Subject: Ward robot for remote ultrasound and auscultation

We run remote examinations for hospitals and build and maintain our own field equipment. We need a robot that drives itself to a bedside: a collaborative arm on a mobile base, carrying an ultrasound probe and an electronic stethoscope, with a screen and cameras for our sonographer. We expect 60 a year.

It parks in a 560 mm gap between bed and locker, which are up to 900 mm high. Folded for travel, it may be 700 mm wide, 800 mm long and 1,450 mm high. The limit on mass is 150 kg. It drives at 0.9 m/s and crosses 10 mm sills and 1:12 ramps. A 150 N push at the top from any side must not tip it, as IEC 60601-1 asks. The top itself must bear 200 N.

The probe must reach 500 mm beyond the robot's side, 700 mm above the floor, and press down with 40 N. It must stay still on the patient while the elbow moves clear of a bed rail. Payload is 3 kg, instruments included. The tool face is ISO 9409-1-50-4-M6 and the screen mount VESA 75. Our probe has a fixed 6 mm lead with a 30 x 12 mm plug. Gel gets spilt, and everything is wiped with disinfectant.

One charge should last 5.5 hours. Our technicians change the battery on the ward without tools, and a failed joint without recalibrating the arm. With the main battery flat, staff must still be able to lift the arm off a patient and push the robot away.

We aim at €40,000 a robot for parts and assembly, and at most €30,000 for patterns and moulds. Our works does machining, sheet metal, welding, painting, wiring and composites. Regular suppliers cover forgings, castings, extrusions, printing, plastics, rubber, springs, circuit boards and drives.

## Design

**1. What the gap and the push ask for**

The 560 mm gap and the 150 N push pull against each other. I make the base 504 mm wide over its bumpers, which leaves 28 mm a side for parking error. Using the full 560 mm would stand firmer but leave no room to steer in.

The nearest tipping line is then about 207 mm from the middle, and the head's top is 1,299 mm up. An outstretched arm takes righting moment away. Four choices follow:

- Deck and top plate are steel, 9.53 and 7.94 mm thick, about 18 and 15 kg. In aluminium they would lose some 21 kg of the weight that holds the robot down.
- The battery, at 15.8 kg the heaviest unit, lies low in the cabinet.
- Two steel plates of 170 x 330 x 7.94 mm, 7 kg together, hang under the deck as ballast.
- The controller holds the moment of arm and load about the shoulder to 75 N m.

**2. Driving over sills, then standing still**

Two 150 mm hub-motor wheels sit on the middle line, with four castors round them, so the robot turns on the spot. Four omnidirectional wheels would also move sideways, but they need four drives and put small rollers against a 10 mm sill.

- **Suspension.** Rigid drive wheels would lose grip in a dip, so each carrier slides 12 mm up and down on two guide rods. Two springs of 2.5 mm wire, pressed from 86 to 50 mm, give about 155 N each. With 60 N of wheel and carrier, each drive wheel bears 370 N.
- **Sill.** At 140 kg, two castors carry about 316 N and need 316 x 0.93 = 294 N to climb 10 mm. The motors give 2 x 14 / 0.075 = 373 N. Grip at a friction of 0.5 gives 370 N. Springs of 2.4 mm wire would give only 320 N, and leave the castors needing 341 N.
- **Standing.** On its springs, the base would lean whenever the arm moved. A spring-applied rod lock, 1,200 N, therefore clamps each carrier at every stop. Jacking legs would do this too, but need room and time at each bed. The arm unfolds only with both locks closed.

**3. An arm that can move its elbow**

Six axes fix the elbow once the probe's position and angle are set. A seventh, a roll in the upper arm, lets the elbow swing past a bed rail. The links are 394 and 366 mm; being nearly equal, they bring the wrist back over the cabinet when folded.

From the base axis to the probe's line, the straight arm measures 394 + 366 + 250 + 52 = 1,062 mm. The job needs 252 + 500 = 752 mm, which leaves room for a bent elbow.

**4. Seven joints from three sizes**

Each joint has a strain wave gear with crossed roller bearing and torque sensor, a frameless motor, a brake and two encoders round a hollow shaft. Needs below are for a straight, level arm with 3 kg at the tool face, and at the wrist for the 40 N press; link masses are estimates.

| Joints | Need, N m | Motor through gear | Gear rated / peak | Brake at output |
|---|---|---|---|---|
| J1, J2 | 94 at J2, and as tilting at J1: 13 kg at 505 mm, 3 kg at 1,010 mm | 130 | 140 / 229 | 256 |
| J3, J4 | 36: 6 kg at 308 mm, 3 kg at 616 mm | 58 | 64 / 113 | 84 |
| J5 to J7 | 12: 40 N at 302 mm | 19 | 27 / 37 | 36 |

At J1, eight radial M4 screws hold the shoulder. Tilted by 94 N m, the worst one bears 2 x 94 / (8 x 0.05) = 470 N, or 54 MPa. The bearings' tilting ratings must be confirmed with the gear's supplier.

All seven joints use the same type of drive board, read head and pair of encoder tracks, which keeps spares few. A diamond pin clocks each gear's housing and another its output. The encoder zero is set against those pin holes and stored on the board, so a module can be exchanged without recalibrating the arm.

**5. Shells within the tooling budget**

- **Foot and links.** Sand-cast A356, heat-treated, with 4.2 mm general walls. Die-casting tools for seven shapes would exceed €30,000; milling hollow links from solid wastes metal and machine time.
- **Covers, hoods, head and tool bracket.** Sintered PA12, painted. At 60 a year, injection moulds would not pay.
- **Cabinet.** Two rolled steel shells on aluminium columns. The near half comes off for service; the far half follows once the mast is off.
- **Tray.** Vacuum-formed ABS catches gel. An EPDM collar closes the gap round the shoulder, and a rubber ring wipes each joint seam.

**6. A mast held at two heights**

The 40 x 80 mm aluminium section stands on the top plate and is tied to the arm plate 224 mm above its foot. A 200 N push at the top puts 200 x 1,106 / 224 = 987 N on the two M6 ties, 25 MPa in shear, where class 8.8 yields at some 370 MPa. Its slots take the screen clamp.

**7. Power, leads and release**

The battery holds 51.2 V x 34 Ah = 1,741 Wh. It slides through a 248 x 127 mm door opening after one plug and two thumb screws are undone.

The arm's power and data run through joint bores of 13.5 and 8.3 mm. The probe's lead and the tool hub's stay outside, in spring clips and a split gland, so the probe's comes off with its plug.

A stop drops power and closes every brake. Once the stop buttons are out again, a backup battery serves two switches. One frees the wheels while its key is held. The other lets the arm float while a button at the tool is pressed.

**8. Making**

- Laser-cut: deck, plates, shells, bands, brackets, hatch, door and mast foot; those with shape are bent or rolled.
- Turned: posts, guide rods, motor carriers, shafts, hubs, tail plates and flanges. One chucking cuts the seats that must run true.
- Sawn and machined: wheel carriers, columns, seam posts, mast and cable tubes.
- Moulded rubber: seam rings and collar.
- Bought: gears, motors, brakes, encoders, bearings, hub wheels, castors, rod locks, battery, scanner, electrical units, sensors and instruments.

**9. Assembly and service**

1. Build each joint on the bench with its leads, run it in and set its zero.
2. Press the pins into links and flanges before they meet a gear, so no press force passes through a bearing.
3. Fit ballast, castors, sprung wheels and power units to the deck, then bands, posts, top plate and hoods.
4. Add the arm plate and battery, then build the arm from the foot outward. The tray goes on before the shoulder.
5. Fit the tool and the outside leads, close the shells, then fit mast, screen and head.
6. Test the stop circuit and calibrate.

For service, pitch joints open under a cover and roll joints under their seam ring. With the near shell off, the panel end's hood can be unscrewed and slid away to reach the deck.

**10. Check against the brief**

- **Parking gap:** met, 504 mm against 560 mm. The elbow's loop is wider, but crosses the gap's edge only above 930 mm, over bed and locker.
- **Travel size:** the size is met in the present folded pose, about 610 x 727 x 1,299 mm; safe travel is missed. The elbow's cable loop sets the width. The probe overhangs the front bumper by about 47 mm, a weak spot in a collision. It would strike a person before the bumper does, so the arm must fold with the whole tool behind the bumper's front; that pose's size and cable slack have to be worked out. The elbow's cable loop stands 610 - 504 = 106 mm out past one side bumper, so the scanner's field ahead is set to reach 150 mm past that bumper. So wide a field would halt the robot at the parking gap. There it switches to one as wide as the bumpers, and the robot creeps in at 0.2 m/s with the loop unwatched. That hazard is open: the new pose must also bring elbow and loop inside the bumpers, or a sensor at their height must watch them. Both widths must be checked again with the new pose.
- **Mass:** to be weighed. Adding up the parts, ballast included, gives about 140 kg, 7% under the limit.
- **150 N push:** to be tested with the rod locks closed, missed on the castors alone. With the arm at its 75 N m limit, 140 kg gives (140 x 9.81 x 0.207 - 75) / 1.299 = 161 N. That drops below 150 N once the centre of gravity lies more than 10 mm off the middle. Without the ballast, 133 kg would give 150 N, with nothing to spare. All this needs the rod locks closed. With them open and the arm folded, castors that have swivelled inward stand only 135 mm out. On them alone, 140 x 9.81 x 0.135 / 1.299 = 143 N, not counting the lean on the springs. Castors with a shorter trail, or set wider, must bring that line out to at least 142 mm, and further if the lean asks for it. That lean and the centre of gravity have to be worked out before release.
- **200 N at the top:** ties met by the figure above; the whole mast to be tested.
- **Speed:** met; 700 degrees/s at the wheel is 0.92 m/s.
- **Sills and ramps:** travel met, 12 mm against 10 mm on a sill and 10.4 mm on a ramp's crest; grip to be tested. At 140 kg two castors need (1,373 - 740) / 2 x 0.93 = 294 N, against a grip of 370 N at a friction of 0.5. At a 10 mm edge the drive wheels themselves need a friction of tan(arccos(65 / 75)) = 0.58 whatever the springs, so they must meet a sill rolling, not start against it.
- **Reach:** met by geometry. A scan should take about 56 N m, to be confirmed.
- **40 N press:** met by the wrist joints, 12 N m against 19; the printed tool bracket is to be tested.
- **Still probe with a moving elbow:** met by the seventh axis.
- **3 kg payload:** missed at full stretch, where 94 N m exceeds the 75 N m limit. The fitted tool weighs about 1 kg; at the reach asked for, 3 kg takes about 56 + 2 x 9.81 x 0.70 = 70 N m, which the limit allows. Do you need 3 kg at full stretch? That takes a limit of 94 N m and ballast to 148 kg, for a push of (148 x 9.81 x 0.207 - 94) / 1.299 = 159 N. It leaves only 2 kg under the mass limit, so the robot must be weighed first.
- **Tool face, screen mount and probe lead:** met. The 63 mm face has four M6 on a 50 mm circle, the screen clamp four holes in a 75 mm square, and the tray's 40.4 mm hole passes the plug, 32.3 mm across its corners.
- **Spills and wiping:** ABS, NBR and bare aluminium to be tested with the disinfectants.
- **5.5 hours:** to be tested. 1,741 Wh at 250 W gives 7.0 hours, and 5.6 hours once the pack has aged to 80% capacity. A 28 Ah pack would then last only 4.6 hours. The 250 W has still to be measured.
- **Battery change:** met; the pack's 232 x 119 mm pass the door opening, and latch, plug and screws are worked by hand.
- **Joint exchange:** provided for; repeatability to be tested.
- **Release with a flat battery:** provided for, to be tested.
- **Cost and tooling:** not costed; parts, assembly, patterns and moulds must be priced against both limits first. Sand castings, sintered covers and the shared joint parts serve them.

The model that follows does not have the new folded pose or the wider castor line yet, and cannot be released before both are in.

One purchase is open: I know of no supplier for a gel dispenser of this size. Either one is found, or the bracket's two gel clamps must be redrawn for one that is sold.

design.py (build123d, millimetres) builds the pieces and their assembly, and ends with product, the parts list, where each made piece names the folder of its shop programs. Its other words: bodies: what moves as one, the first standing still; joins: how the copies of a body hold; joints: a tree, each at 0 in the pose drawn; stops: copies that meet at the end of a range; couples: gears, screws, belts and cables; rolls: how it runs on the floor; springs: their two ends; cables: drawn only; order: each copy with the way it comes from, and how far; show: about six seconds of the product at work; along: threaded on before the wire is fixed; yearly: how many are made in a year; spec: the ratings, loads, sizes and flows of such a product; drives: what moves each axis; tools: tool points with their payload; tolerances: datums, sizes and fits that matter, by piece. Part 1 of 5:

FILE: design.py
"""Ward robot: a seven-axis collaborative arm with ultrasound probe and stethoscope, on a cabinet and a two-wheel drive base."""

import functools
import math
from collections import defaultdict
from types import SimpleNamespace as Sizes

from build123d import *


# ---------------------------------------------------------------- metric threads and screws
PITCH = {2.5: 0.45, 3: 0.5, 4: 0.7, 5: 0.8, 6: 1.0, 8: 1.25}
TAP_DRILL = {2.5: 2.05, 3: 2.5, 4: 3.3, 5: 4.2, 6: 5.0, 8: 6.8}
CLEAR = {2.5: 2.9, 3: 3.4, 4: 4.5, 5: 5.5, 6: 6.6, 8: 9.0}
COUNTERBORE = {3: 6.2, 4: 8.0, 5: 9.5, 6: 11.0, 8: 14.5}
CAP_HEAD = {2.5: (4.5, 2), 3: (5.5, 2.5), 4: (7, 3), 5: (8.5, 4), 6: (10, 5), 8: (13, 6)}  # ISO 4762: head, key
SUNK_HEAD = 2.24  # ISO 10642: head over thread
LARGE_WASHER = {4: (12, 4.3, 1), 6: (18, 6.4, 1.6), 8: (24, 8.4, 2)}  # ISO 7093, on plastic
TIE_WASHER, LOCK_WASHER = (12, 6.4, 1.6), (13, 8.4, 0.8)  # ISO 7089 M6; ribbed safety washer M8
CLINCH_HOLE = 5.4  # self-clinching nut M4
TAPPING, TAPPING_PILOT = 3.5, 2.7  # screw for plastics, and its pilot hole
BREAK = 0.4  # lead-in chamfer of turned pieces
GLUE = 0.04  # play of a glued round seat
SLIP = 0.03  # play of a pilot
COATED = 0.2  # room for the powder coat on both faces of a sheet

# ---------------------------------------------------------------- arm: axes and pose
ARM_Y, SHOULDER_Z = 90, 765
FOOT_TO_SHOULDER, UPPER_ARM, FOREARM, HAND = 341.5, 394, 366, 250
J1_BELOW, J3_AT, J5_AT, J7_AT = 150, 231, 218, 200  # seams of the roll joints: the first below the shoulder's axis, the others from the pitch axis before them
POSE = (0, -36, 0, 109, 80, 88, 17)
TRAVEL = (170, 120, 170, 120, 170, 120, 360)
SPEED = (180, 150, 180, 180, 225, 225, 225)
EFFICIENCY = 0.65  # of a hollow strain wave gear with its seals
PAYLOAD = 3

# ---------------------------------------------------------------- joint modules; z = 0 is the reducer's output face, the motor lies below
SEAM_GAP, BAND = 1, 2.5  # running gap between two links; thickness of the seam ring
BAND_STRETCH, LIP_SQUEEZE = 0.021, 0.3  # of its diameter; its lip, on the face across the gap
LIP_ROOT, LIP_TIP = 1.2, (0.7, 1.1)  # out from the ring's bore, so that the stretched lip runs 1.4 inside the face's edge
SEAT_RING, SOCKET_LEDGE = 9, 4  # cast ring under a reducer's flange; shoulder behind an output flange
SEAT_THREAD = SEAT_RING + 2
FACED = {"seat": 6, "web": 8}  # a seam's face is cleaned so much wider than its joint
PILOT_DEPTH, HUB_LENGTH, HUB_LIP = 2.5, 7, 1
CLOCK_PIN, CLOCK_HOLE, CLOCK_DEPTH = 4, 4.02, 5  # a diamond pin clocks each reducer's housing, and another its output; each is pressed into the made piece, and slips into the reducer
PIN_LAND, PIN_RELIEF, PIN_UNDER, PIN_NECK = 1, 30, 0.01, 0.5  # a diamond pin's head: width of its two lands, angle of its flanks, what g6 takes off its diameter, and the grinding relief under it
PIN_OVER, PIN_COLLAR, PIN_SINK = 0.01, (1.5, 1), (2, 1.2)  # what n6 adds to its shank; its collar, and the counterbore in which that is shut in: wider by, and high
PIN_POSITION = 0.04  # zone of a seat's bore and of its pin hole, which are cut in one set-up
KEY_ANGLE = 8  # one radial screw stands off the pitch, so that a seam closes one way only
CARRIER_ANGLES, SHAFT_ANGLES, BRAKE_ANGLES = (30, 150, 270), (30, 150, 270), (90, 210, 330)
BRAKE_D, BRAKE_SPIGOT, SHAFT_FLAT, PUSH_FIT, PRESS_FIT = 60, 1.3, 0.45, 0.02, 0.01
LEAD_HOLE, LEAD_ANGLE, SENSOR_ANGLE = 6.5, 236, 65  # ways of the motor's and the torque sensor's leads
# Behind the brake, z runs from its back face away from the motor. Every joint has the same tracks, read head and board
TAIL_D, TAIL_T, TAIL_SKIRT, TAIL_ROOM, TAIL_GRIP, SPACER = 63.4, 10, 2, 45.2, 3.5, 2
RING_SEAT, SHAFT_END, TUBE_SHOULDER, RING_FACE, TAIL_WEB = -2.5, 2, 3, 5, 5.5
OUTPUT_TRACK, MOTOR_TRACK, ENCODER_HEAD, ENCODER_WINDOW = (26, 34), (35, 44), (7, 9), 10
ENCODER_R = (OUTPUT_TRACK[0] + MOTOR_TRACK[1]) / 4
BOARD_D, BOARD_T, BOARD_HOLE, BOARD_PCD, BOARD_SCREW, BOARD_ANGLES = 62, 1.6, 14, 53, 3.2, (90, 220, 320)
NOTCHES, NOTCH_R = ((9.5, 21), (9, -24)), 3.2  # inner corners of the ways for the leads, in board and tail plate
GAP_PAD, GAP_PAD_AT = (16, 19, 1.2), (-17.5, -3.3)  # between the bridge and the tail plate
# The drive board's sockets: x and y of the mouth, and the angle in which it looks.
PLUGS = {"in": (15.6, 13, 90), "out": (0, -13.5, 90), "CAN in": (5, 20, 60), "CAN out": (-3, 10.5, -75), "motor": (-16.5, 10.4, 90), "sensor": (12, -20, -90), "brake": (-12, -20, -90)}
BUS_PLUG, BUS_PLUG_AT, BUS_PLUG_AXIS = (16, 24, 13), -22, 9.5  # in line, on a link's web


def joint_sizes(**given):
    """The sizes of one family of joints, with the places along its axis."""
    s = Sizes(**given)
    s.rated = math.floor(s.motor_torque * s.ratio * EFFICIENCY)
    s.input = s.rear - s.stub
    s.stack_top = s.input - 4
    s.rotor_end = s.input - s.stack - 6
    s.floor = s.rotor_end - 4
    s.back = s.floor - s.bearing[2] - 1.5
    s.behind = s.back - s.brake
    s.board = s.behind - TAIL_T - SPACER
    s.tail, s.ring_bore = s.bearing[0] - 0.06, s.bearing[0] - 1
    s.groove = s.d - 2 * BAND
    s.web = s.flange_t - 3
    s.out_points = [(s.out_pcd / 2 * math.sin(a), s.out_pcd / 2 * math.cos(a)) for a in (math.tau * (k + 0.5) / s.out_n for k in range(s.out_n))]
    s.out_pin, s.seat_pin = (0, -s.out_pcd / 2), (s.gear_pcd / 2, 0)
    s.radial_angles = [90 + (k + 0.5) * 360 / s.radials + KEY_ANGLE * (k == 0) for k in range(s.radials)]
    return s


WIDE_BORE = dict(bore=21, input_d=34, input_pcd=28, input_m=3, stub=6, pilot=32, tube=15.875, tube_wall=1.2, shaft_bore=17, shoulder=22, bearing=(20, 32, 7), ball="6804", tube_bearing=(15, 21, 4), tube_ball="6702",
                 flange_t=11, radial_m=4, radial_length=16, out_m=5, out_length=12)
LARGE = joint_sizes(tag="25", d=122, flange=100, gear_d=112, gear_t=9, gear_pcd=101, gear_n=12, gear_m=4, gear_length=16, body=88, seat=-21, rear=-48.5, out_d=76, out_pcd=60, out_n=10,
                    motor=70, stack=18, coil=5, air=51, rotor=40, input_length=30, carrier_pcd=79, carrier_m=4, carrier_length=50, brake=14, brake_length=25, brake_thread=9, lead_r=29, disc=47, radials=8,
                    kind="hollow", ratio=160, gear_torque=140, peak=229, motor_torque=1.25, amps=15, brake_torque=1.6, grams=(1180, 380, 130, 270, 112, 190, 22), **WIDE_BORE)
MEDIUM = joint_sizes(tag="20", d=108, flange=86, gear_d=95, gear_t=8, gear_pcd=85, gear_n=6, gear_m=4, gear_length=16, body=74, seat=-19, rear=-44.5, out_d=62, out_pcd=47, out_n=8,
                     motor=60, stack=14, coil=4.5, air=43, rotor=33, input_length=25, carrier_pcd=67, carrier_m=3, carrier_length=45, brake=10, brake_length=20, brake_thread=9, lead_r=25.5, disc=43, radials=6,
                     kind="hollow", ratio=120, gear_torque=64, peak=113, motor_torque=0.75, amps=7.5, brake_torque=0.7, grams=(720, 230, 100, 165, 70, 130, 18), **WIDE_BORE)
SMALL = joint_sizes(tag="17", d=92, flange=74, gear_d=82, gear_t=6, gear_pcd=73, gear_n=6, gear_m=3, gear_length=12, body=64, seat=-14, rear=-25, out_d=54, out_pcd=40, out_n=6,
                    motor=50, stack=8, coil=4, air=35, rotor=26, input_length=20, carrier_pcd=57, carrier_m=3, carrier_length=35, brake=8, brake_length=20, brake_thread=10, lead_r=20.5, disc=33, radials=6,
                    kind="flat hollow", ratio=120, gear_torque=27, peak=37, motor_torque=0.25, amps=3, brake_torque=0.3, grams=(310, 110, 40, 83, 33, 90, 12),
                    bore=14, input_d=27, input_pcd=21, input_m=2.5, stub=3, pilot=24, tube=11.112, tube_wall=1.4, shaft_bore=12, shoulder=16.3, bearing=(15, 24, 5), ball="6802", tube_bearing=(10, 15, 4), tube_ball="6700",
                    flange_t=9, radial_m=3, radial_length=12, out_m=4, out_length=10)

# ---------------------------------------------------------------- links: z runs along the link to its pitch axis at z = 0, y along that axis, x = 0 is the parting
WALL, COVER_WALL, DRAFT = 4.2, 2.4, 2
CORE_STOCK, PRINT = 2, 22  # what a cored bore leaves to the cutter; length of a core print
COVER_LAND, COVER_GAP, COVER_FOOT, COVER_ANGLES = 5, 0.4, 3, (90, 210, 330)
COVER_RIM = 0.8  # a shallow cap ends in an upright rim, so far inside its link's skin
SHOULDER_SEAM, ELBOW_SEAM, WRIST_SEAM = 38, 34, 6  # seams of the pitch joints, beside the arm's middle plane
NECK_D, NECK_LAND, NECK_STOCK = 124, (-108, -100), 1.5  # the machined land on the shoulder's neck, where the tray collar's lip runs
ROUND = 0.552  # fullness of a circle; 1 is nearly square
# An end is a seat for a reducer, a socket for an output flange, or a web that is screwed to a reducer's output.
# A row: z, seam side, widest line, far side, half width, fullness on the seam side and on the far side. cover: its floor, radius, opening, screw circle.
SHOULDER = Sizes(length=J1_BELOW, roll=("socket", LARGE), pitch=("seat", LARGE), seam=SHOULDER_SEAM, cover=(68, 58, 40, 46), rows=[
    (-138.5, -61, 0, 61, 61, ROUND, ROUND), (-99, -61, 0, 61, 61, ROUND, ROUND), (-66, -45, -13, 75, 59, 0.7, 0.7), (-36, -44, -25, 88, 61, 0.86, 0.87), (0, -44, -27, 92, 62, 0.86, 0.95)])
UPPER = Sizes(length=J3_AT, roll=("seat", MEDIUM), pitch=("web", LARGE), seam=SHOULDER_SEAM, cover=(72, 55, 36, 41.5), rows=[
    (-230, -54, 0, 54, 54, ROUND, ROUND), (-178, -50, 2, 60, 51, 0.6, 0.56), (-124, -40, 12, 73, 45, 0.7, 0.58), (-96, 4, 42, 80, 42, 0.6, 0.6), (-66, 41, 58, 84, 44, 0.68, 0.62), (-33, 43, 56, 86, 56, 0.82, 0.62), (0, 43, 55, 86, 62, 0.82, 0.62)])
ELBOW = Sizes(length=UPPER_ARM - J3_AT, roll=("socket", MEDIUM), pitch=("seat", MEDIUM), seam=ELBOW_SEAM, cover=(62, 52, 38, 43), rows=[
    (-151.5, -54, 0, 54, 54, ROUND, ROUND), (-124, -49, 0, 57, 53, 0.57, 0.57), (-92, -37, 2, 65, 44, 0.62, 0.62), (-62, -38, -8, 75, 42, 0.74, 0.74), (-31, -40, -21, 82, 51, 0.86, 0.87), (0, -40, -23, 84, 55, 0.86, 0.94)])
FORE = Sizes(length=J5_AT, roll=("seat", SMALL), pitch=("web", MEDIUM), seam=ELBOW_SEAM, cover=(67, 49, 29.5, 35), rows=[
    (-217, -46, 0, 46, 46, ROUND, ROUND), (-172, -43, 2, 52, 45, 0.6, 0.56), (-134, -35, 10, 62, 43, 0.68, 0.58), (-96, 4, 40, 72, 42, 0.62, 0.6), (-60, 38, 54, 78, 44, 0.7, 0.62), (-30, 39, 52, 80, 50, 0.82, 0.62), (0, 39, 51, 80, 55, 0.82, 0.62)])
WRIST = Sizes(length=FOREARM - J5_AT, roll=("socket", SMALL), pitch=("web", SMALL), seam=WRIST_SEAM, cover=(31, 44, 25, 30.5), rows=[
    (-138.5, -46, 0, 46, 46, ROUND, ROUND), (-114, -42, 5, 54, 46, 0.56, 0.56), (-88, -24, 18, 57, 42, 0.58, 0.58), (-56, 8, 28, 50, 39, 0.68, 0.62), (-28, 10, 22, 43, 43, 0.82, 0.66), (0, 10, 20, 41, 47, 0.82, 0.66)])
HAND_LINK = Sizes(length=J7_AT, roll=("seat", SMALL), pitch=("seat", SMALL), seam=WRIST_SEAM, cover=(54, 47, 35.5, 40), rows=[
    (-199, -46, 0, 46, 46, ROUND, ROUND), (-160, -45, 0, 46, 45, 0.57, 0.56), (-120, -40, 4, 50, 43, 0.64, 0.6), (-86, -22, 14, 58, 41, 0.64, 0.66), (-54, -9, 14, 70, 41, 0.76, 0.8), (-27, -11, 6, 78, 45, 0.86, 0.95), (0, -11, 4, 79, 47, 0.86, 0.99)])
LINKS = {"Shoulder": SHOULDER, "Upper arm": UPPER, "Elbow": ELBOW, "Forearm": FORE, "Wrist": WRIST, "Hand": HAND_LINK}
FOOT_HEIGHT = FOOT_TO_SHOULDER - J1_BELOW
FOOT_D, FOOT_T, FOOT_PCD, FOOT_BORE, FOOT_DOWEL = 172, 10, 152, 110, 6  # four M8 and two dowels
FOOT_DOWEL_HOLES = (6.02, 6.3)  # the first locates, the second only clocks
TOOL_FACE, TOOL_PCD, TOOL_RECESS, TOOL_RECESS_DEPTH, TOOL_DOWEL, TOOL_THREAD = 63, 50, 31.5, 6, 6, 10  # ISO 9409-1-50-4-M6
CLOCKING, TOOL_PIN = (CLOCK_PIN, 4, CLOCK_DEPTH), (TOOL_DOWEL, 6, 5)  # diamond pins: diameter, shank, head

# ---------------------------------------------------------------- tool: x to the left, y up, z out of the flange
SENSOR_D, SENSOR_T, SENSOR_PCD, BRACKET_T = 72, 22, 60, 12
TOOL_AXES, EYE_PLAY = 30, 0.3  # probe and gel tube, out from the sensor's face; play a side in their eyes
PROBE_X, PROBE_TOP, PROBE_LENGTH, PROBE_GRIP = 96, 152, 150, (36, 24)
GEL_X, GEL_D, GEL_TOP, GEL_BOTTOM, GEL_CLAMPS = -42, 30, 92, -188, (38, -108)
SCOPE_AT, SCOPE_D, SCOPE_STEM = (32, -76), 48, 12
SCOPE_FACE = 32  # its diaphragm, out from its stem: proud of all else on the tool
WRIST_CAMERA, WRIST_CAMERA_AT, WRIST_CAMERA_TOE, CAMERA_SEAT = (42, 42, 23), (20, 52), 30, 7  # it looks along the probe, turned in toward its tip
TOOL_HUB, CUP_SLOT = (34, 26, 12), 8  # the probe's lead is laid into its cup from the side
INSERT_HOLE, INSERT_LENGTH = 6, 8  # heat-set insert M5
OUTSIDE_CABLE, CABLE_PITCH = 6, 6.6  # two side by side
STRAP_W, STRAP_T, STRAP_FROM, STRAP_STRETCH = 12, 2, 3, 0.2  # the straps that lead them along the arm
CLIP_BORE, CLIP_MOUTH, CLIP_STAND = 5.6, 3, 7  # a strap's clip grips each cable in a bore of its own, and springs open
GUIDE_BUTTON_AT, GUIDE_BUTTON_HOLE, GUIDE_BUTTON_ROOM, GUIDE_BUTTON_WALL = (57, 15), 16.4, 25, 4  # under the thumb of a hand that holds the tool

# ---------------------------------------------------------------- base: y from its middle, where the drive wheels are
BASE_Y, BASE_W, BASE_L = 45, 464, 640
NOSE_W, NOSE_DEPTH, BASE_CORNER = 256, 65, 24
CLEARANCE, BAND_NOSE, BAND_SIDE, HOOD_KNEE, BASE_TOP = 30, 103, 133, 160, 185
HOOD_LEAN, SHELL_WALL, SHELL_GAP = 13, 3, 0.5
DEBURR = 0.3  # the break on the cut edges of large sheets and plates
PLATE_T, DECK_T, DECK_Z, BAND_T = 7.94, 9.53, 103, 1.9  # deck and top plate are steel, and keep the weight low
DECK_TOP, LID_Z = DECK_Z + DECK_T, BASE_TOP - PLATE_T
BALLAST, BALLAST_SCREWS = (170, 330, 12), (70, 150)  # two plates under the deck, between the drive wheels: width, length, corner; their screws
LID_INSET = (2, 44)
BUMPER_W, BUMPER_H, BUMPER_FROM = 20, 26, 84
SONAR_X, SONAR_Z, SONAR_D, SONAR_HOLE = 100, 82, 14, 14.4
PANEL_T, PANEL_OUTLINE = 1.9, ((67, 1), (95, 39), (89, 56))  # half width, height along the hood's slope
PANEL_SCREWS = ((60, 7), (82, 48))
PANEL_HOLES = {"key": (-44, 34, 19.2), "stop": (0, 41, 16.2), "main": (46, 36, 22.3)}
DISPLAY_V, DISPLAY_HOLE = 15, (58, 12)
STRIP, LENS_D, LENS_HOLE, LENS_DEPTH = (156, 28, 1.5), 20, 16.4, 12  # the grey strip on the brow, and the camera in its middle
WHEEL_D, WHEEL_W, WHEEL_X, WHEEL_EDGE, AXLE_D = 150, 46, 203, 4, 16
CARRIER_X, CARRIER_W, CARRIER_H, CARRIER_L = 158, 38.1, 44.45, 180
# A drive wheel rises 10 on a sill and 10.4 on the crest of a 1:12 ramp, and drops as much in the ramp's foot. At the end of its rise a buffer meets the deck
WHEEL_RISE, WHEEL_DROP = 12, 12
BUFFER_D, BUFFER_H, BUFFER_PROUD, BUFFER_Y = 15, 8, 2, -22
CARRIER_GAP = WHEEL_RISE + BUFFER_PROUD
CARRIER_TOP = DECK_Z - CARRIER_GAP
ROD_Y, ROD_D, ROD_HEAD, ROD_HEAD_T, ROD_THREAD, BUSH_D, BUSH_L = 73, 16, 22, 3, 15, 18, 15  # a bush at each end of a bore
# Each drive wheel bears 370 N, 280 N in the foot of a ramp and 460 N on its crest: half the weight, which pushes the castors over a 10 mm sill
SPRING_Y, SPRING_D, SPRING_WIRE, SPRING_COILS, SPRING_FITTED, SPRING_FREE, SPRING_POCKET = 45, 24, 2.5, 9, 50, 86, 26
# Whenever the robot stands, a spring-applied lock on the deck clamps a rod on each carrier, so the arm works from six rigid wheels
ROD_LOCK, ROD_LOCK_X, ROD_LOCK_Y, ROD_LOCK_FOOT = (100, 50, 52), -32, 22, (74, 4)  # its body; the body's middle from the rod; the rod from the axle; width and thickness of its foot
ROD_LOCK_SCREWS, LOCK_ROD_D, LOCK_ROD_L, LOCK_ROD_THREAD, LOCK_ROD_SINK = (18, 31), 12, 73, 15, 6.5
CASTOR_AT, DECK_INSET = (155, 230), (7, 12)  # as far out as the castors can swivel inside the band
POSTS_AT, POST_D = ((190, -120), (190, 120), (80, -243), (80, 243)), 25.4
GUARD_WALL, GUARD_LIP = 1, 2.5  # edge guards in the cable holes of the plates
DECK_HOLE, TRUNK_HOLE, SHELF_HOLE = (24, 24, 12), (74, 32, 16), (52, 132, 16)  # length, width, corner
WHEEL_LEAD_AT, END_LEADS, BUMPER_LEAD_Z, BUMPER_LEAD_D, STRIP_LEAD_X = (109, 170), ((0, -240), (68, 213)), 43, 6, 70  # holes for leads
LUG, LUG_IN, LUG_AT = (20, 26, 18), 18, (62, 104)  # the band's lugs: width, foot, height; their screws from the outside; x at the nose and y at the side
HOOD_BOSSES = ((216, 75), (104, 258))
SCANNER, SCANNER_Y, SCANNER_Z, SCANNER_SLOT = (80, 80, 86), 260, 78, (8, 140, 154)  # sunk in the deck; the hood's slot: back from its axis, foot and top
# The apron under the slot has a sill along its inside, and two bosses that are screwed to brackets on the deck
SILL, SILL_FROM = (10, 4), 225  # width and height; where it ends on the sides
APRON_AT, APRON_Z, APRON_BOSS, APRON_GRIP = (100, 304), 126, 14, 6
HOOD_ANGLE, HOOD_ANGLE_SCREW = (20, 26, 22), (0, 16)  # width, foot, height

# ---------------------------------------------------------------- cabinet
CABINET_W, CABINET_D, CABINET_R, RIM_Z, SHEET = 460, 440, 40, 730, 1.21
BAR, SHELF_T = 25.4, 12.7
FOOT_Z = SHOULDER_Z - FOOT_TO_SHOULDER
COLUMN = FOOT_Z - SHELF_T - BASE_TOP
COLUMN_SCREWS, COLUMN_THREADS, COLUMN_EAR = (40, 186), (18, 11), 146  # for the shell; for the computer, on the inner face
LOWER_AT, UPPER_AT = (CABINET_W / 2 - SHEET - BAR / 2, 150), (182, 112)
SHELF_FRONT, SHELF_TONGUE, SHELF_PLAY = -195, 280, 0.5  # its tongue backs the near shell between door and hatch
# Both shell halves are screwed to a post behind each seam, and to a rail that runs round under the tray's rim
SEAM_POST, RAIL, RAIL_JOINT = (9.525, 38.1), (9.525, 12.7), 100  # thickness and width; thickness and height; x where the rail's ends meet, at the back
SEAM_SCREW_Y, SEAM_SCREWS, SEAM_THREAD = 10, (30, 190, 350, 510), 15
TRAY_SHEET, TRAY_T, TRAY_RIM, TRAY_DRAFT, TRAY_HOLE, TRAY_PAD = 4, 2.75, 14, 4, 180, 74
COLLAR_D, COLLAR_H, COLLAR_T, COLLAR_LIP, COLLAR_SQUEEZE = 196, 10, 3, 1.2, 0.5
TRAY_IN = 0.3  # its edge, in from the shell's face
TRAY_Z = FOOT_Z + COLUMN
SHELL_H = RIM_Z - TRAY_T - BASE_TOP
RAIL_Z, SEAM_POST_H = RIM_Z - TRAY_T - RAIL[1] / 2, 529
STOP_AT, STOP_HOLE = (196, 186), 22.3
LEAD_AT, GLAND_M = (-10, -70), 40  # the gland's hole passes the probe's plug
RELEASE_AT, RESCUE_AT = (50, 550), (50, 610)  # the switches that free the wheels and the arm, in the far shell
HATCH, HATCH_Z, HATCH_SCREWS, HATCH_OPENING = (358, 114), 462, (306, 98), (330, 78)
DOOR, DOOR_AT, DOOR_LAP = (262, 141), (4, 307.5), 7
HINGE, HINGE_Z, HINGE_STUDS = 36, (270, 345), (12.5, 10)
LATCH, LATCH_AT, LATCH_HOLE, LATCH_SCREWS = (38, 70), (80, 293), 20, 27
NOTCH, NOTCH_X = (40, 44), -157
SHELL_HOLE, SEAM_HOLE = 6, 5  # for M5 and M4
SOCKET_Y, SOCKET_Z, SOCKET_HOLE = -217, 24, 20.2
ANGLE, ANGLE_T, ANGLE_SCREWS = (48, 30, 48), 1.9, (14, 20)  # the socket's bracket: width, foot, height
SLIT, SLIT_Z = (16, 5), 514
FAN, FAN_AT, FAN_SCREWS, VENT = 80, (130, 560), 71.5, (56, 5, 9)  # slot length, width and pitch
INTAKE_Z = 260
# The battery lies in a cradle under the arm plate, and slides out through the door, whose opening is 248 x 127
BATTERY, BATTERY_Y, BATTERY_Z, BATTERY_PLAY = (232, 320, 119), 40, 247, 2
BATTERY_EAR, BATTERY_SCREW, BATTERY_HANDLE = (212, 22, 2), (95, 12), (100, 36, 12)  # on its front: the ear that two thumb screws hold down, their x and distance; its handle
BATTERY_SOCKET, BATTERY_PLUG, BATTERY_PLUG_AT, PLUG_CATCH = (48, 30, 14), (44, 26, 32), (-86, 62), (36, 2)
PAD, PAD_SQUEEZE, STRAP_Y, STRAP_SHEET = (160, 36, 3), 1, 178, 1.9  # foam between the battery's rear end and its strap
# Top-hat sections: inside width, depth from the flanges' seat to the web's inside, flange, length, sheet, screw holes (x, y), thread
CRADLE = Sizes(width=BATTERY[0] + 2 * BATTERY_PLAY, depth=FOOT_Z - SHELF_T - BATTERY_Z, flange=22, length=BATTERY[1] + BATTERY_EAR[1], t=3.04, holes=((134, -150), (134, 0), (134, 150)), m=5)
STRAP = Sizes(width=170, depth=CRADLE.depth - BATTERY[2] - PAD[2] + PAD_SQUEEZE - STRAP_SHEET, flange=22, length=40, t=STRAP_SHEET, holes=((100, 0),), m=5)
CRADLE_WINDOW, CRADLE_WINDOWS_AT = (110, 90, 12), (80, 75)  # in each wall, for air and the arm's leads: length, height, corner; y, and depth under the flanges' seat
# Bought electrical units: length, width and height, grams, and where each copy stands; two ears each
EAR, EAR_T = 12, 2
DECK_UNITS = {"Contactor": ((46, 44, 56), 380, (-50, -190), (50, -190)), "Precharge unit": ((50, 32, 28), 70, (150, -170)), "Wheel driver": ((84, 48, 44), 560, (0, 178))}
LID_UNITS = {"Main fuse": ((90, 40, 34), 160, (-55, -165)), "Fuse block": ((110, 60, 40), 280, (85, -170)), "Safety relay": ((120, 100, 45), 520, (108, -68)), "Release battery": ((90, 60, 50), 420, (-125, -95)),
             "Converter": ((84, 48, 40), 620, (-20, 5)), "Arm controller": ((170, 110, 45), 1500, (95, 100)), "Network switch": ((90, 100, 28), 330, (-130, 110))}
SHELF_UNITS = {"Ultrasound unit": ((270, 160, 64), 3200, (0, -102))}  # on the arm plate
COLUMN_UNITS = {"Computer": ((2 * UPPER_AT[1] - EAR, 140, 70), 2900, (0, 0))}  # between two upper columns, in the draught of a fan
TRUNKS, SHELF_VENTS = ((-40, 196), (-130, -20), (130, 12)), ((-182, 15), (182, 15))  # cable holes in the top plate, and in the arm plate

# ---------------------------------------------------------------- mast
MAST_X, MAST_W, MAST_D, MAST_TOP = -40, 80, 40, 1212
MAST_Y, MAST_Z = CABINET_D / 2 + MAST_D / 2, BASE_TOP + PLATE_T
SLOT, SLOT_LIP, SLOT_DEPTH, SLOT_WIDE, MAST_BORES = 8.2, 4.5, 12.5, 20, (-20, 20)  # slot 8 of the 40 series
MAST_FOOT, MAST_FOOT_SCREWS = (168, 39), (72, 10)
TIE_M, TIE_Z, TIE_SEAT = 6, FOOT_Z - SHELF_T / 2, 13  # two screws from the floor of the mast's slots into the arm plate's edge; their counterbore
MONITOR, MONITOR_Z, MONITOR_OFF, VESA = (190, 300, 14), 942, 42, 75
CLAMP_W, CLAMP_WEB, CLAMP_H, CLAMP_Z = 96, 8, 32, 935
HEAD, HEAD_NECK, HEAD_LID = (166, 66, 46), (112, 33), 8
HEAD_SCREWS, HEAD_PLUG, HEAD_OUT, CAMERA_SCREWS = (154, 54), (44, 23), 9, 128
MAST_LEAD_Z, MAST_LEAD_D, MAST_THREAD, TIE_THREAD = 470, 16, 22, 16  # a USB-C plug passes the holes beside the other lead

# ---------------------------------------------------------------- swivel castor and slot nut, as sold
CASTOR_D = 75  # wheel diameter
CASTOR_W = 25  # tread width
CASTOR_H = DECK_Z  # total height, floor to plate top
CASTOR_PL = 77  # plate length
CASTOR_PW = 67  # plate width
CASTOR_PT = 2.5  # plate thickness
CASTOR_HX = 61.5  # bolt holes apart, along the plate's length
CASTOR_HY = 51.5  # bolt holes apart, along its width
CASTOR_HOLE = 8.2  # bolt hole
CASTOR_OFF = 20  # axle behind the swivel axis
CASTOR_HUB = 32  # hub length, between the fork's legs
CASTOR_AXLE = 8  # axle bolt
CASTOR_T = 2.5  # fork sheet thickness
CASTOR_RACE = 50  # diameter of the swivel bearing
CASTOR_RH = 9  # height of the swivel bearing
SLOT_NUT_THREAD = 6  # thread diameter
SLOT_NUT_L = 22  # length along the groove
SLOT_NUT_W = 13.5  # width under the lips
SLOT_NUT_B = 6.4  # thickness under the lips
SLOT_NUT_EDGE = 4  # height of the upright sides, above the bevels
SLOT_NUT_NECK = 7.8  # width of the rib that stands in the opening
SLOT_NUT_RIB = 1.2  # height of that rib
SLOT_NUT_END = 8  # from the thread's axis to the near end
SLOT_NUT_BALL = 3.5  # diameter of the sprung ball
SLOT_NUT_OUT = 1.3  # the ball stands out, pressed in by the groove's floor

# ================================================================ features
UP = (Align.CENTER, Align.CENTER, Align.MIN)
CUT = Mode.SUBTRACT
FLIP = Rot(180, 0, 0)
RADIAL = Rot(0, 90, 0)  # z along +x
FACING = Rot(90, 0, 0)  # z along -y, y up


def rod(d, z0, z1, mode=Mode.ADD):
    with Locations((0, 0, min(z0, z1))):
        Cylinder(d / 2, abs(z1 - z0), align=UP, mode=mode)


def slab(length, width, z0, z1, radius=0, mode=Mode.ADD):
    with BuildSketch(mode=Mode.PRIVATE) as outline:
        RectangleRounded(length, width, radius) if radius else Rectangle(length, width)
    with Locations((0, 0, min(z0, z1))):
        add(Solid.extrude(outline.sketch.face(), (0, 0, abs(z1 - z0))), mode=mode)


def drilled_depth(m, thread):
    return thread + 3 * PITCH[m]


def tapped(m, thread, mode=CUT):
    """A blind tapped hole from z = 0 downward."""
    rod(m, 0, -thread, mode)
    rod(TAP_DRILL[m], 0, -drilled_depth(m, thread), mode)


def circle_of(pcd, angles):
    """Points on a bolt circle: a count, or the angles."""
    angles = [(k + 0.5) * 360 / angles for k in range(angles)] if isinstance(angles, int) else angles
    return [(pcd / 2 * math.cos(math.radians(a)), pcd / 2 * math.sin(math.radians(a))) for a in angles]


def corners(x, y):
    return [(a * x, b * y) for a in (-1, 1) for b in (-1, 1)]


def both_sides(points):
    return [(side * x, y) for x, y in points for side in (-1, 1)]


def stepped(top, steps, inside=False, edge=BREAK):
    """(diameter, z) down a shaft or bore whose steps are (diameter, lower end), with a chamfer on each outer corner."""
    way, points = -1 if inside else 1, []
    for k, (d, low) in enumerate(steps):
        rise = [way * (d - steps[i][0]) / 2 if 0 <= i < len(steps) else 9 for i in (k - 1, k + 1)]
        first, last = (edge if r > edge + 0.15 else 0 for r in rise)
        points += [(d - 2 * way * first, top), (d, top - first)] if first else [(d, top)]
        points += [(d, low + last), (d - 2 * way * last, low)] if last else [(d, low)]
        top = low
    return points


def turned(outer, inner):
    with BuildSketch(Plane.XZ, mode=Mode.PRIVATE) as section:
        Polygon(*[(d / 2, z) for d, z in outer + inner[::-1]], align=None)
    revolve(section.sketch, Axis.Z)


def radial_places(s, d):
    """Mouths of the radial screws of a seam, z outward."""
    return [Rot(0, 0, a) * Pos(d / 2, 0, s.flange_t / 2) * RADIAL for a in s.radial_angles]


# ================================================================ joint modules: made pieces
def flange_profile(s):
    return stepped(s.flange_t, [(s.flange - SLIP, 0)]), stepped(s.flange_t, [(s.pilot, 0)], True)


def radial_thread(s):
    return s.radial_length - (s.groove - s.flange) / 2 + 2 * PITCH[s.radial_m]


def output_holes(s, mode):
    with Locations(*s.out_points):
        rod(CLEAR[s.out_m], 0, s.flange_t, mode)
        rod(COUNTERBORE[s.out_m], s.flange_t / 2, s.flange_t, mode)
    with Locations(s.out_pin):
        rod(CLOCK_PIN, 0, s.flange_t, mode)
        rod(CLOCK_PIN + PIN_SINK[0], 0, PIN_SINK[1], mode)


def make_output_flange(s):
    with BuildPart() as flange:
        turned(*flange_profile(s))
        output_holes(s, CUT)
        with Locations(*radial_places(s, s.flange)):
            tapped(s.radial_m, radial_thread(s))
    return flange.part


def hub_profile(s):
    top = HUB_LENGTH - PILOT_DEPTH
    return stepped(top, [(s.pilot - SLIP, -PILOT_DEPTH)]), stepped(top, [(round(s.tube - s.tube_wall, 1), top - HUB_LIP), (round(s.tube + 0.08, 2), -PILOT_DEPTH)], True, 0.3)


def make_tube_hub(s):
    """Centres the output flange on the reducer, and carries the cable tube, which stops on its lip."""
    with BuildPart() as hub:
        turned(*hub_profile(s))
    return hub.part


def tube_profile(s):
    front, end, bore = HUB_LENGTH - PILOT_DEPTH - HUB_LIP, s.behind - TAIL_WEB - s.tube_bearing[2], s.tube - 2 * s.tube_wall
    shoulder, seat = s.behind - TUBE_SHOULDER, s.tube_bearing[0] + PRESS_FIT
    return [(s.tube, front), (s.tube, shoulder), (seat, shoulder), (seat, end + 0.3), (seat - 0.6, end)], [(bore, front), (bore, end)]


def make_cable_tube(s):
    """Its turned end carries the output's encoder ring, and runs in the tail plate's bearing."""
    with BuildPart() as tube:
        turned(*tube_profile(s))
    return tube.part


def shaft_profile(s):
    top, end = s.input + 3, s.behind - SHAFT_END
    steps = [(s.bore - SLIP, s.input), (s.rotor + 3, s.input - 2), (s.rotor - GLUE, s.rotor_end), (s.shoulder, s.floor), (s.bearing[0] + PRESS_FIT, s.floor - s.bearing[2]),
             (s.tail, s.behind - RING_SEAT), (s.ring_bore - SLIP, end)]
    return stepped(top, steps, edge=0.3), [(s.shaft_bore, top), (s.shaft_bore, end)]


def make_motor_shaft(s):
    with BuildPart() as shaft:
        turned(*shaft_profile(s))
        with Locations(*circle_of(s.input_pcd, SHAFT_ANGLES)):
            rod(CLEAR[s.input_m], s.input, s.rotor_end, CUT)
        with Locations((0, s.tail / 2 - SHAFT_FLAT + 2)):  # flat for the brake's hub
            slab(s.tail, 4, s.back - 0.5, s.board, mode=CUT)
    return shaft.part


def carrier_profile(s):
    bores = [(s.motor + GLUE, s.stack_top - s.stack), (s.motor - 2, s.floor), (s.bearing[1] + PUSH_FIT, s.back)]
    return stepped(s.rear, [(s.body - 0.6, s.back)]), stepped(s.rear, bores, True, 0.3)


def make_motor_carrier(s):
    with BuildPart() as carrier:
        turned(*carrier_profile(s))
        with Locations(*circle_of(s.carrier_pcd, CARRIER_ANGLES)):
            rod(CLEAR[s.carrier_m], s.rear, s.back, CUT)
        with Locations(*[Pos(x, y, s.back) * FLIP for x, y in circle_of(BOARD_PCD, BRAKE_ANGLES)]):
            tapped(3, s.brake_thread)
        with Locations(*circle_of(2 * s.lead_r, [LEAD_ANGLE])):
            rod(LEAD_HOLE, s.back, s.floor, CUT)
        with Locations(*circle_of(s.carrier_pcd, [SENSOR_ANGLE])):
            rod(CLEAR[s.carrier_m], s.rear, s.back, CUT)
    return carrier.part


BRAKE_POINTS, BOARD_POINTS = circle_of(BOARD_PCD, [-a for a in BRAKE_ANGLES]), circle_of(BOARD_PCD, BOARD_ANGLES)


def lead_notches(z0, z1):
    with Locations(*both_sides([(x + 15, y + math.copysign(15, y)) for x, y in NOTCHES])):
        slab(30, 30, z0, z1, NOTCH_R, CUT)


def tail_profile(s):
    """The bearing's seat runs right through: its outer ring floats, and takes up the scatter of reducer, carrier and brake."""
    steps = [(s.tube_bearing[1] + PUSH_FIT, TAIL_WEB), (TAIL_ROOM, 0), (BRAKE_D + SLIP, -TAIL_SKIRT)]
    return stepped(TAIL_T, [(TAIL_D, -TAIL_SKIRT)], edge=0.3), stepped(TAIL_T, steps, True, 0.3)


def make_tail_plate(s):
    """Clamps the brake, holds the cable tube's bearing, and carries and cools the drive board."""
    with BuildPart() as tail:
        turned(*tail_profile(s))
        lead_notches(-TAIL_SKIRT, TAIL_T)
        with Locations(*BRAKE_POINTS):
            rod(CLEAR[3], 0, TAIL_T, CUT)
            rod(COUNTERBORE[3], TAIL_GRIP, TAIL_T, CUT)
        with Locations(*BOARD_POINTS):
            rod(3, 0, TAIL_T, CUT)
        with Locations((0, ENCODER_R)):
            rod(ENCODER_WINDOW, TAIL_WEB, TAIL_T, CUT)
    return tail.part


def make_drive_board():
    """Its sockets face away from the motor; its bridge lies underneath, on the gap pad."""
    with BuildPart() as board:
        rod(BOARD_D, 0, BOARD_T)
        rod(BOARD_HOLE, 0, BOARD_T, CUT)
        with Locations(*BOARD_POINTS):
            rod(BOARD_SCREW, 0, BOARD_T, CUT)
        lead_notches(0, BOARD_T)
    return board.part


def make_seam_ring(s):
    """Stretched over a link's end, and over the radial screws of a roll joint; its lip wipes the next link."""
    top, lip, bore = s.flange_t + 0.5, -SEAM_GAP - LIP_SQUEEZE, round(s.groove * (1 - BAND_STRETCH), 1)
    with BuildPart() as ring:
        turned([*stepped(top, [(s.d, 0)], edge=0.6), (bore + 2 * LIP_ROOT, 0), (bore + 2 * LIP_TIP[1], lip)], [(bore, top), (bore, 0), (bore + 2 * LIP_TIP[0], lip)])
    return ring.part


# ================================================================ joint modules: bought pieces
def make_reducer_housing(s):
    with BuildPart() as housing:
        rod(s.body - SLIP, s.rear, -SEAM_GAP)
        chamfer(housing.edges().filter_by(GeomType.CIRCLE), 0.8)
        rod(s.gear_d, s.seat, s.seat + s.gear_t)
        rod(s.motor, s.rear, s.rear - 1.5 if s.stub < 4 else s.rear - 2)  # pilot of the motor carrier
        rod(s.motor - 3, s.rear, s.rear - 2, CUT)
        with Locations(*circle_of(s.gear_pcd, s.gear_n)):
            rod(CLEAR[s.gear_m], s.seat, s.seat + s.gear_t, CUT)
        with Locations(s.seat_pin):
            rod(CLOCK_HOLE, s.seat, s.seat + s.gear_t, CUT)
        with Locations(*circle_of(s.carrier_pcd, CARRIER_ANGLES)):
            rod(s.carrier_m, s.rear, s.rear + 9, CUT)
        rod(s.out_d + 0.9, s.seat + 2, 0, CUT)
        rod(s.bore + 5.9, s.rear, 0, CUT)
        rod(s.input_d + 0.9, s.rear, s.input + 10.4, CUT)
    return housing.part


def make_reducer_output(s):
    with BuildPart() as output:
        rod(s.out_d, s.seat + 2.3, 0)
        chamfer(output.edges().filter_by(GeomType.CIRCLE), 0.5)
        rod(s.bore + 5.9, s.seat, 0, CUT)
        rod(s.pilot, -PILOT_DEPTH, 0, CUT)
        with Locations(*s.out_points):
            rod(s.out_m, -8, 0, CUT)
        with Locations(s.out_pin):
            rod(CLOCK_HOLE, -CLOCK_DEPTH - 1, 0, CUT)
    return output.part


def make_wave_generator(s):
    with BuildPart() as shaft:
        rod(s.bore + 5, s.input, -PILOT_DEPTH - 1)
        rod(s.input_d, s.input, s.input + 10)
        rod(s.bore, s.input, 0, CUT)
        with Locations(*circle_of(s.input_pcd, SHAFT_ANGLES)):
            rod(s.input_m, s.input, s.input + 8, CUT)
    return shaft.part


def make_stator(s):
    low = s.stack_top - s.stack
    with BuildPart() as stator:
        rod(s.motor - 4.4, low - s.coil, s.stack_top + s.coil)  # end windings
        rod(s.air + 2.6, low - s.coil, s.stack_top + s.coil, CUT)
        chamfer(stator.edges().filter_by(GeomType.CIRCLE), 1.2)
        rod(s.motor, low, s.stack_top)
        rod(s.air, low, s.stack_top, CUT)
        with PolarLocations(s.air / 2, 18):
            slab(2.4, 1.2, low, s.stack_top, mode=CUT)
    return stator.part


def make_rotor(s):
    with BuildPart() as rotor:
        rod(s.air - 1.2, s.rotor_end, s.input - 2)
        rod(s.rotor, s.rotor_end, s.input - 2, CUT)
        with PolarLocations(s.air / 2 - 0.6, 20):  # between the magnets
            slab(3, 0.5, s.rotor_end, s.input - 2, mode=CUT)
    return rotor.part


def make_bearing_ring(sizes, inner):
    bore, outside, width = sizes
    split = bore + 0.32 * (outside - bore)
    with BuildPart() as ring:
        turned(stepped(width, [(split if inner else outside, 0)], edge=0.2), stepped(width, [(bore if inner else split + 0.2, 0)], True, 0.2))
    return ring.part


def make_brake_body(s):
    with BuildPart() as brake:
        turned(stepped(s.back + BRAKE_SPIGOT, [(s.bearing[1] - PRESS_FIT, s.back), (BRAKE_D, s.behind)], edge=0.3), [(s.tail + 6, s.back + BRAKE_SPIGOT), (s.tail + 6, s.behind)])
        rod(s.disc + 1, s.back - 1.5, s.back - 4, CUT)
        with Locations(*circle_of(BOARD_PCD, BRAKE_ANGLES)):
            rod(CLEAR[3], s.behind, s.back, CUT)
        with Locations(*circle_of(s.carrier_pcd, [*CARRIER_ANGLES, SENSOR_ANGLE])):
            rod(7, s.behind, s.back, CUT)
        with PolarLocations(s.lead_r + 8, 1, LEAD_ANGLE):  # way for the motor's leads
            slab(20, 8, s.behind, s.back, 1, CUT)
    return brake.part


def make_brake_disc(s):
    """Its hub slides on the motor shaft's flat."""
    low = s.behind - RING_SEAT
    with BuildPart() as disc:
        rod(s.tail + 5, low, s.back - 0.7)
        rod(s.disc, s.back - 1.7, s.back - 3.8)
        rod(s.tail + GLUE, low, s.back, CUT)
        with Locations((0, s.tail / 2 - SHAFT_FLAT + 0.53)):
            slab(8, 1, low, s.back - 0.7)
    return disc.part


def make_motor_ring(s):
    """Pushed on until its lip meets the shaft's end."""
    lip = TUBE_SHOULDER - 0.4
    with BuildPart() as ring:
        rod(s.tail + 5, RING_SEAT + 0.2, lip)
        rod(MOTOR_TRACK[1], 0.4, RING_FACE)
        rod(MOTOR_TRACK[0], lip, RING_FACE, CUT)
        rod(s.shaft_bore + 0.2, SHAFT_END, lip, CUT)
        rod(s.ring_bore, RING_SEAT, SHAFT_END, CUT)
    return ring.part


def make_output_ring(s):
    """Lies between the tube's shoulder and its bearing."""
    with BuildPart() as ring:
        rod(OUTPUT_TRACK[1], TUBE_SHOULDER, RING_FACE)
        rod(s.tube_bearing[0] + 1.5, TUBE_SHOULDER, TAIL_WEB)
        rod(s.tube_bearing[0] + GLUE, TUBE_SHOULDER, TAIL_WEB, CUT)
    return ring.part


def make_encoder_head():
    """Reads both rings through the tail plate's window; it is soldered under the drive board."""
    with BuildPart() as head:
        with Locations((0, ENCODER_R)):
            slab(*ENCODER_HEAD, TAIL_WEB - TAIL_T - SPACER, 0, 3.4)
    return head.part


def make_bus_plug():
    """The foot of its clip stands between two of the web's screws."""
    width, length, height = BUS_PLUG
    with BuildPart() as plug:
        slab(8, length, 0, 3, 1)
        slab(width, length, 3, height, 2)
    return plug.part


def make_block(size, radius=0):
    with BuildPart() as block:
        slab(*size[:2], 0, size[2], radius)
    return block.part


# ================================================================ links
def row_at(rows, z):
    """The row at z, on curves that pass through the given rows, never overshoot them and end level."""
    rates = [[(v - u) / (b[0] - a[0]) for u, v in zip(a, b)] for a, b in zip(rows, rows[1:])]
    level = [1] + [0] * 6
    slopes = [level, *([2 * p * q / (p + q) if p * q > 0 else 0 for p, q in zip(a, b)] for a, b in zip(rates, rates[1:])), level]
    k = max([0] + [i for i in range(len(rows) - 1) if rows[i][0] <= z])
    h = rows[k + 1][0] - rows[k][0]
    t = min(max((z - rows[k][0]) / h, 0), 1)
    return [(1 + 2 * t) * (1 - t) ** 2 * a + t * (1 - t) ** 2 * h * p + t * t * (3 - 2 * t) * b + t * t * (t - 1) * h * q for a, b, p, q in zip(rows[k], rows[k + 1], slopes[k], slopes[k + 1])]


def half_section(row, side):
    """Two arcs from the parting, which they leave with draft, to the widest line."""
    z, y0, mid, y1, w, full0, full1 = row
    lean = math.tan(math.radians(DRAFT))
    return [Edge.make_bezier((0, y, z), (side * k * w, y + math.copysign(lean * k * w, mid - y), z), (side * w, mid + k * (y - mid), z), (side * w, mid, z)) for y, k in ((y0, full0), (y1, full1))]


@functools.cache
def skin(name, wall=0.0):
    """A link's outer body, or the room inside that wall: a loft, closed by half a turn about the pitch axis."""
    rows, cuts, sections = LINKS[name].rows, [], 22 if name == "Upper arm" else 15  # its throat is the steepest
    for k in range(sections):
        z = rows[0][0] * (1 - k / (sections - 1))
        row, before, after = (row_at(rows, z + step) for step in (0, -6, 6))
        for i, way in ((1, 1), (3, -1), (4, -1)):
            row[i] += way * wall * math.hypot(1, (after[i] - before[i]) / 12)
        cuts.append(row)
    limb = Solid.make_loft([Wire(half_section(row, 1) + half_section(row, -1)) for row in cuts])
    last = cuts[-1]
    meridian = Face(Wire([*half_section(last, 1), Edge.make_line((0, last[1], 0), (0, last[3], 0))]))
    return limb.fuse(Solid.revolve(meridian, -180, Axis.Y))


def ports(link):
    """(kind, joint sizes, place) of a link's two ends; each place has z from the reducer toward its output."""
    roll = Pos(0, 0, -link.length) * (FLIP if link.roll[0] == "seat" else Location())
    pitch = Pos(0, -link.seam, 0) * Rot(90, 0, 0) if link.pitch[0] == "seat" else Pos(0, link.seam, 0) * Rot(-90, 0, 0)
    return (*link.roll, roll), (*link.pitch, pitch)


def cover_place(link):
    return Pos(0, link.cover[0], 0) * Rot(-90, 0, 0)


def seat_core(s):
    """(diameter, from, to) of the core in a reducer's seat, out to the end of its print."""
    return [(s.body - 2 * CORE_STOCK, s.seat - SEAT_RING - 1, s.seat + CORE_STOCK), (s.gear_d + 1 - 2 * CORE_STOCK, s.seat + CORE_STOCK, PRINT)]


def socket_core(s):
    return [(s.flange - 2 * SOCKET_LEDGE, s.flange_t + SOCKET_LEDGE + 1, -PRINT)]


def web_core(s):
    return [(s.pilot - 2 * CORE_STOCK, s.web, -PRINT), (s.groove - 2 * WALL, s.web, s.flange_t + SOCKET_LEDGE + 1)]


PORT_CORES = {"seat": seat_core, "socket": socket_core, "web": web_core}


def bores(steps):
    """A stepped cylinder from (diameter, from, to), as a solid of its own."""
    with BuildPart(mode=Mode.PRIVATE) as cylinder:
        for step in steps:
            rod(*step)
    return cylinder.part


@functools.cache
def link_room(name):
    """The hollow of a link as it is cored, with its three prints."""
    link = LINKS[name]
    _, radius, opening, _ = link.cover
    rings = [place * bores([(s.d + 4, s.seat - SEAT_RING, 20) if kind == "seat" else (s.d + 4, -20, s.flange_t + SOCKET_LEDGE)]) for kind, s, place in ports(link)]
    kind, s, place = ports(link)[1]
    wide = s.d + FACED[kind] + 2 * WALL  # a full wall stays where the pitch seam's face is cut into the limb
    rings.append(place * bores([(wide, -SEAM_GAP - WALL, 20) if kind == "seat" else (wide, -20, s.flange_t + SOCKET_LEDGE)]))
    land = cover_place(link) * bores([(2 * (radius + WALL), -COVER_LAND, 40)])
    prints = [place * bores(PORT_CORES[kind](s)) for kind, s, place in ports(link)]
    return skin(name, WALL).cut(*rings, land).fuse(*prints, cover_place(link) * bores([(2 * opening, -COVER_LAND - 1, PRINT)]))


def reducer_seat(s):
    """What the cutters take for a reducer: face, counterbore, H7 bore, bolt circle and pin hole."""
    with BuildPart(mode=Mode.PRIVATE) as cut:
        rod(s.d + FACED["seat"], -SEAM_GAP, 20)
        rod(s.gear_d + 1, s.seat, 0)
        rod(s.body, s.seat - SEAT_RING - 0.5, 0)
        with Locations((0, 0, s.seat - BREAK)):
            Cone(s.body / 2, s.body / 2 + BREAK, BREAK, align=UP)
        with Locations(*[(x, y, s.seat) for x, y in circle_of(s.gear_pcd, s.gear_n)]):
            tapped(s.gear_m, SEAT_THREAD, Mode.ADD)
        with Locations((*s.seat_pin, s.seat)):
            rod(CLOCK_PIN, -CLOCK_DEPTH - 1, 0)
            rod(CLOCK_PIN + PIN_SINK[0], -PIN_SINK[1], 0)
    return cut.part


def seam_and_bore(s, d):
    """The face of a seam, the groove of its ring, and an H7 bore with its lead-in."""
    rod(s.d + FACED["web"], -20, s.flange_t + 0.5)
    rod(s.groove, 0, s.flange_t + 0.5, CUT)
    rod(d, 0, s.flange_t)
    Cone(d / 2 + BREAK, d / 2, BREAK, align=UP)


def output_web(s):
    """What the cutters take for a reducer's output; its screws go in from under the cover."""
    with BuildPart(mode=Mode.PRIVATE) as cut:
        seam_and_bore(s, s.pilot)
        output_holes(s, Mode.ADD)
    return cut.part

def flange_socket(s):
    """What the cutters take for an output flange and its radial screws."""
    head, clear, wall = SUNK_HEAD * s.radial_m / 2, CLEAR[s.radial_m] / 2, (s.groove - s.flange) / 2
    screw_hole = Solid.revolve(Face(Wire.make_polygon([(0, 0, 0.5), (head + 0.5, 0, 0.5), (clear, 0, clear - head), (clear, 0, -wall - 1), (0, 0, -wall - 1)])), 360, Axis.Z)
    with BuildPart(mode=Mode.PRIVATE) as cut:
        seam_and_bore(s, s.flange)
        with Locations(*radial_places(s, s.groove)):
            add(screw_hole)
    return cut.part


PORT_CUTS = {"seat": reducer_seat, "socket": flange_socket, "web": output_web}


def cover_recess(link):
    _, radius, _, screws = link.cover
    with BuildPart(mode=Mode.PRIVATE) as cut:
        rod(2 * (radius + COVER_GAP), 0, 40)
        with Locations(*circle_of(2 * screws, COVER_ANGLES)):
            tapped(3, COVER_LAND + 1, Mode.ADD)
    return cut.part


def seat_boss(link):
    """A round boss that carries a pitch seat's face out to its full diameter, under the seam ring's lip."""
    _, s, place = ports(link)[1]
    return place * bores([(s.d, -link.seam - link.rows[-1][2], -SEAM_GAP)])


def neck_land(stock=0.0):
    """The land on the shoulder's neck, with a cone at each end; as cast, it has stock for the cutter."""
    (low, high), d = NECK_LAND, NECK_D + 2 * stock
    with BuildPart(mode=Mode.PRIVATE) as land:
        turned([(NECK_D - 4, high + 2), (d, high - stock), (d, low + stock), (NECK_D - 4, low - 2)], [(0, high + 2), (0, low - 2)])
    return land.part


def make_link(name):
    link = LINKS[name]
    with BuildPart() as casting:
        add([skin(name), *(place * bores([(s.groove + 1, -1, s.flange_t + 0.5)]) for kind, s, place in ports(link) if kind != "seat")])
        if link.pitch[0] == "seat":
            add(seat_boss(link))
        if link is SHOULDER:
            add(neck_land())
        cuts = [place * PORT_CUTS[kind](s) for kind, s, place in ports(link)]
        add([link_room(name), *cuts, cover_place(link) * cover_recess(link)], mode=CUT)
    return casting.part


def make_cover(name):
    """The cap over a pitch joint, flush with its link."""
    link = LINKS[name]
    _, radius, _, screws = link.cover
    feet = [cover_place(link) * Pos(x, y) for x, y in circle_of(2 * screws, COVER_ANGLES)]
    inside = (cover_place(link) * bores([(2 * (radius - COVER_WALL), -1, 40)])).cut(*(foot * bores([(9.4, -2, 41)]) for foot in feet))
    rim = skin(name, COVER_RIM) & (cover_place(link) * Circle(radius + COVER_WALL))
    with BuildPart() as cover:
        add(cover_place(link) * bores([(2 * radius, 0, 40)]))
        add(skin(name), mode=Mode.INTERSECT)
        add([inside & skin(name, COVER_WALL), *(foot * bores([(CLEAR[3], 0, COVER_FOOT), (COUNTERBORE[3], COVER_FOOT, 40)]) for foot in feet)], mode=CUT)
        if link.pitch[0] == "web":
            extrude(rim, amount=40, dir=(0, 1, 0), mode=Mode.INTERSECT)
        if link is HAND_LINK:  # the two wells in its steep side are open outward
            with Locations(*[cover_place(link) * Rot(0, 0, a) * Pos(screws + COUNTERBORE[3] / 2, 0) for a in COVER_ANGLES[1:]]):
                slab(COUNTERBORE[3], COUNTERBORE[3], COVER_FOOT, 40, mode=CUT)
    return cover.part


def foot_profile():
    """The foot before its seat is milled."""
    top, r = FOOT_HEIGHT - SEAM_GAP, LARGE.d
    ring = FOOT_HEIGHT + LARGE.seat - SEAT_RING
    outer = [(r, top), (r, FOOT_T + 9), (r + 4, FOOT_T + 5), (r + 4, FOOT_T), (FOOT_D, FOOT_T), (FOOT_D, 0)]
    inner = [(LARGE.body - 2 * CORE_STOCK, top), (LARGE.body - 2 * CORE_STOCK, ring), (r - 2 * WALL - 6, ring), (r - 2 * WALL, ring - 3), (r - 2 * WALL, FOOT_T + 12), (FOOT_BORE, FOOT_T), (FOOT_BORE, 0)]
    return outer, inner


def make_foot():
    with BuildPart() as foot:
        turned(*foot_profile())
        add(Pos(0, 0, FOOT_HEIGHT) * reducer_seat(LARGE), mode=CUT)
        with Locations(*circle_of(FOOT_PCD, 4)):
            rod(CLEAR[8], 0, FOOT_T, CUT)
        for at, d in zip(circle_of(FOOT_PCD, (0, 180)), FOOT_DOWEL_HOLES):
            with Locations(at):
                rod(d, 0, FOOT_T, CUT)
    return foot.part


def tool_flange_profile():
    s, top = SMALL, HAND - J7_AT
    outer = [(TOOL_FACE - 1, top), (TOOL_FACE, top - 0.5), (TOOL_FACE, top - 7), (s.d - 16, top - 7), (s.d - 6, top - 12), (s.d, top - 24), (s.d, s.flange_t + 0.5), (s.groove, s.flange_t + 0.5), (s.groove, BREAK), (s.groove - 2 * BREAK, 0)]
    return outer, stepped(top, [(TOOL_RECESS, top - TOOL_RECESS_DEPTH), (25, top - 17), (s.flange - 2 * SOCKET_LEDGE, s.flange_t), (s.flange, 0)], True)


def make_tool_flange():
    """Face to ISO 9409-1-50-4-M6."""
    s, top = SMALL, HAND - J7_AT
    with BuildPart() as flange:
        turned(*tool_flange_profile())
        add(flange_socket(s), mode=CUT)
        with Locations(*[(x, y, top) for x, y in circle_of(TOOL_PCD, 4)]):
            tapped(6, TOOL_THREAD)
        with Locations((0, TOOL_PCD / 2)):
            rod(TOOL_DOWEL, top - 8, top, CUT)
            rod(TOOL_DOWEL + PIN_SINK[0], top - PIN_SINK[1], top, CUT)
    return flange.part


# ================================================================ tool
def make_force_sensor():
    """Fits ISO 9409-1-50-4-M6."""
    with BuildPart() as sensor:
        rod(SENSOR_D, 0, SENSOR_T)
        chamfer(sensor.edges(), 1)
        rod(TOOL_RECESS - SLIP, -4, 0)
        rod(16, -4, 6, CUT)
        with Locations(*circle_of(TOOL_PCD, 4)):
            rod(CLEAR[6], 0, SENSOR_T, CUT)
            rod(COUNTERBORE[6], 12, SENSOR_T, CUT)
        with Locations(*circle_of(SENSOR_PCD, (0, 90, 180, 270))):
            rod(4, SENSOR_T - 8, SENSOR_T, CUT)
        with Locations((0, TOOL_PCD / 2)):
            rod(TOOL_DOWEL + 0.03, 0, 7, CUT)
    return sensor.part


def upright(x, y):
    """A place on the tool's line of axes, z up."""
    return Pos(x, y, TOOL_AXES) * Rot(-90, 0, 0)


PROBE_FOOT = PROBE_TOP - PROBE_LENGTH
PROBE_SCREW, SCOPE_SCREW = (PROBE_X, PROBE_FOOT + 24), (SCOPE_AT[0], SCOPE_AT[1] + 40)
TOOL_SCREWS, TOOL_GRIPS = [PROBE_SCREW, SCOPE_SCREW, *((GEL_X, y) for y in GEL_CLAMPS)], (PROBE_GRIP[1], SCOPE_STEM, GEL_D, GEL_D)


WRIST_CAMERA_PLACE = Pos(*WRIST_CAMERA_AT, BRACKET_T + 0.5 + WRIST_CAMERA[1] / 2) * Rot(0, 0, -WRIST_CAMERA_TOE) * Rot(-90, 0, 0)
WRIST_CAMERA_SCREWS = [(-10, 0), (10, 0)]
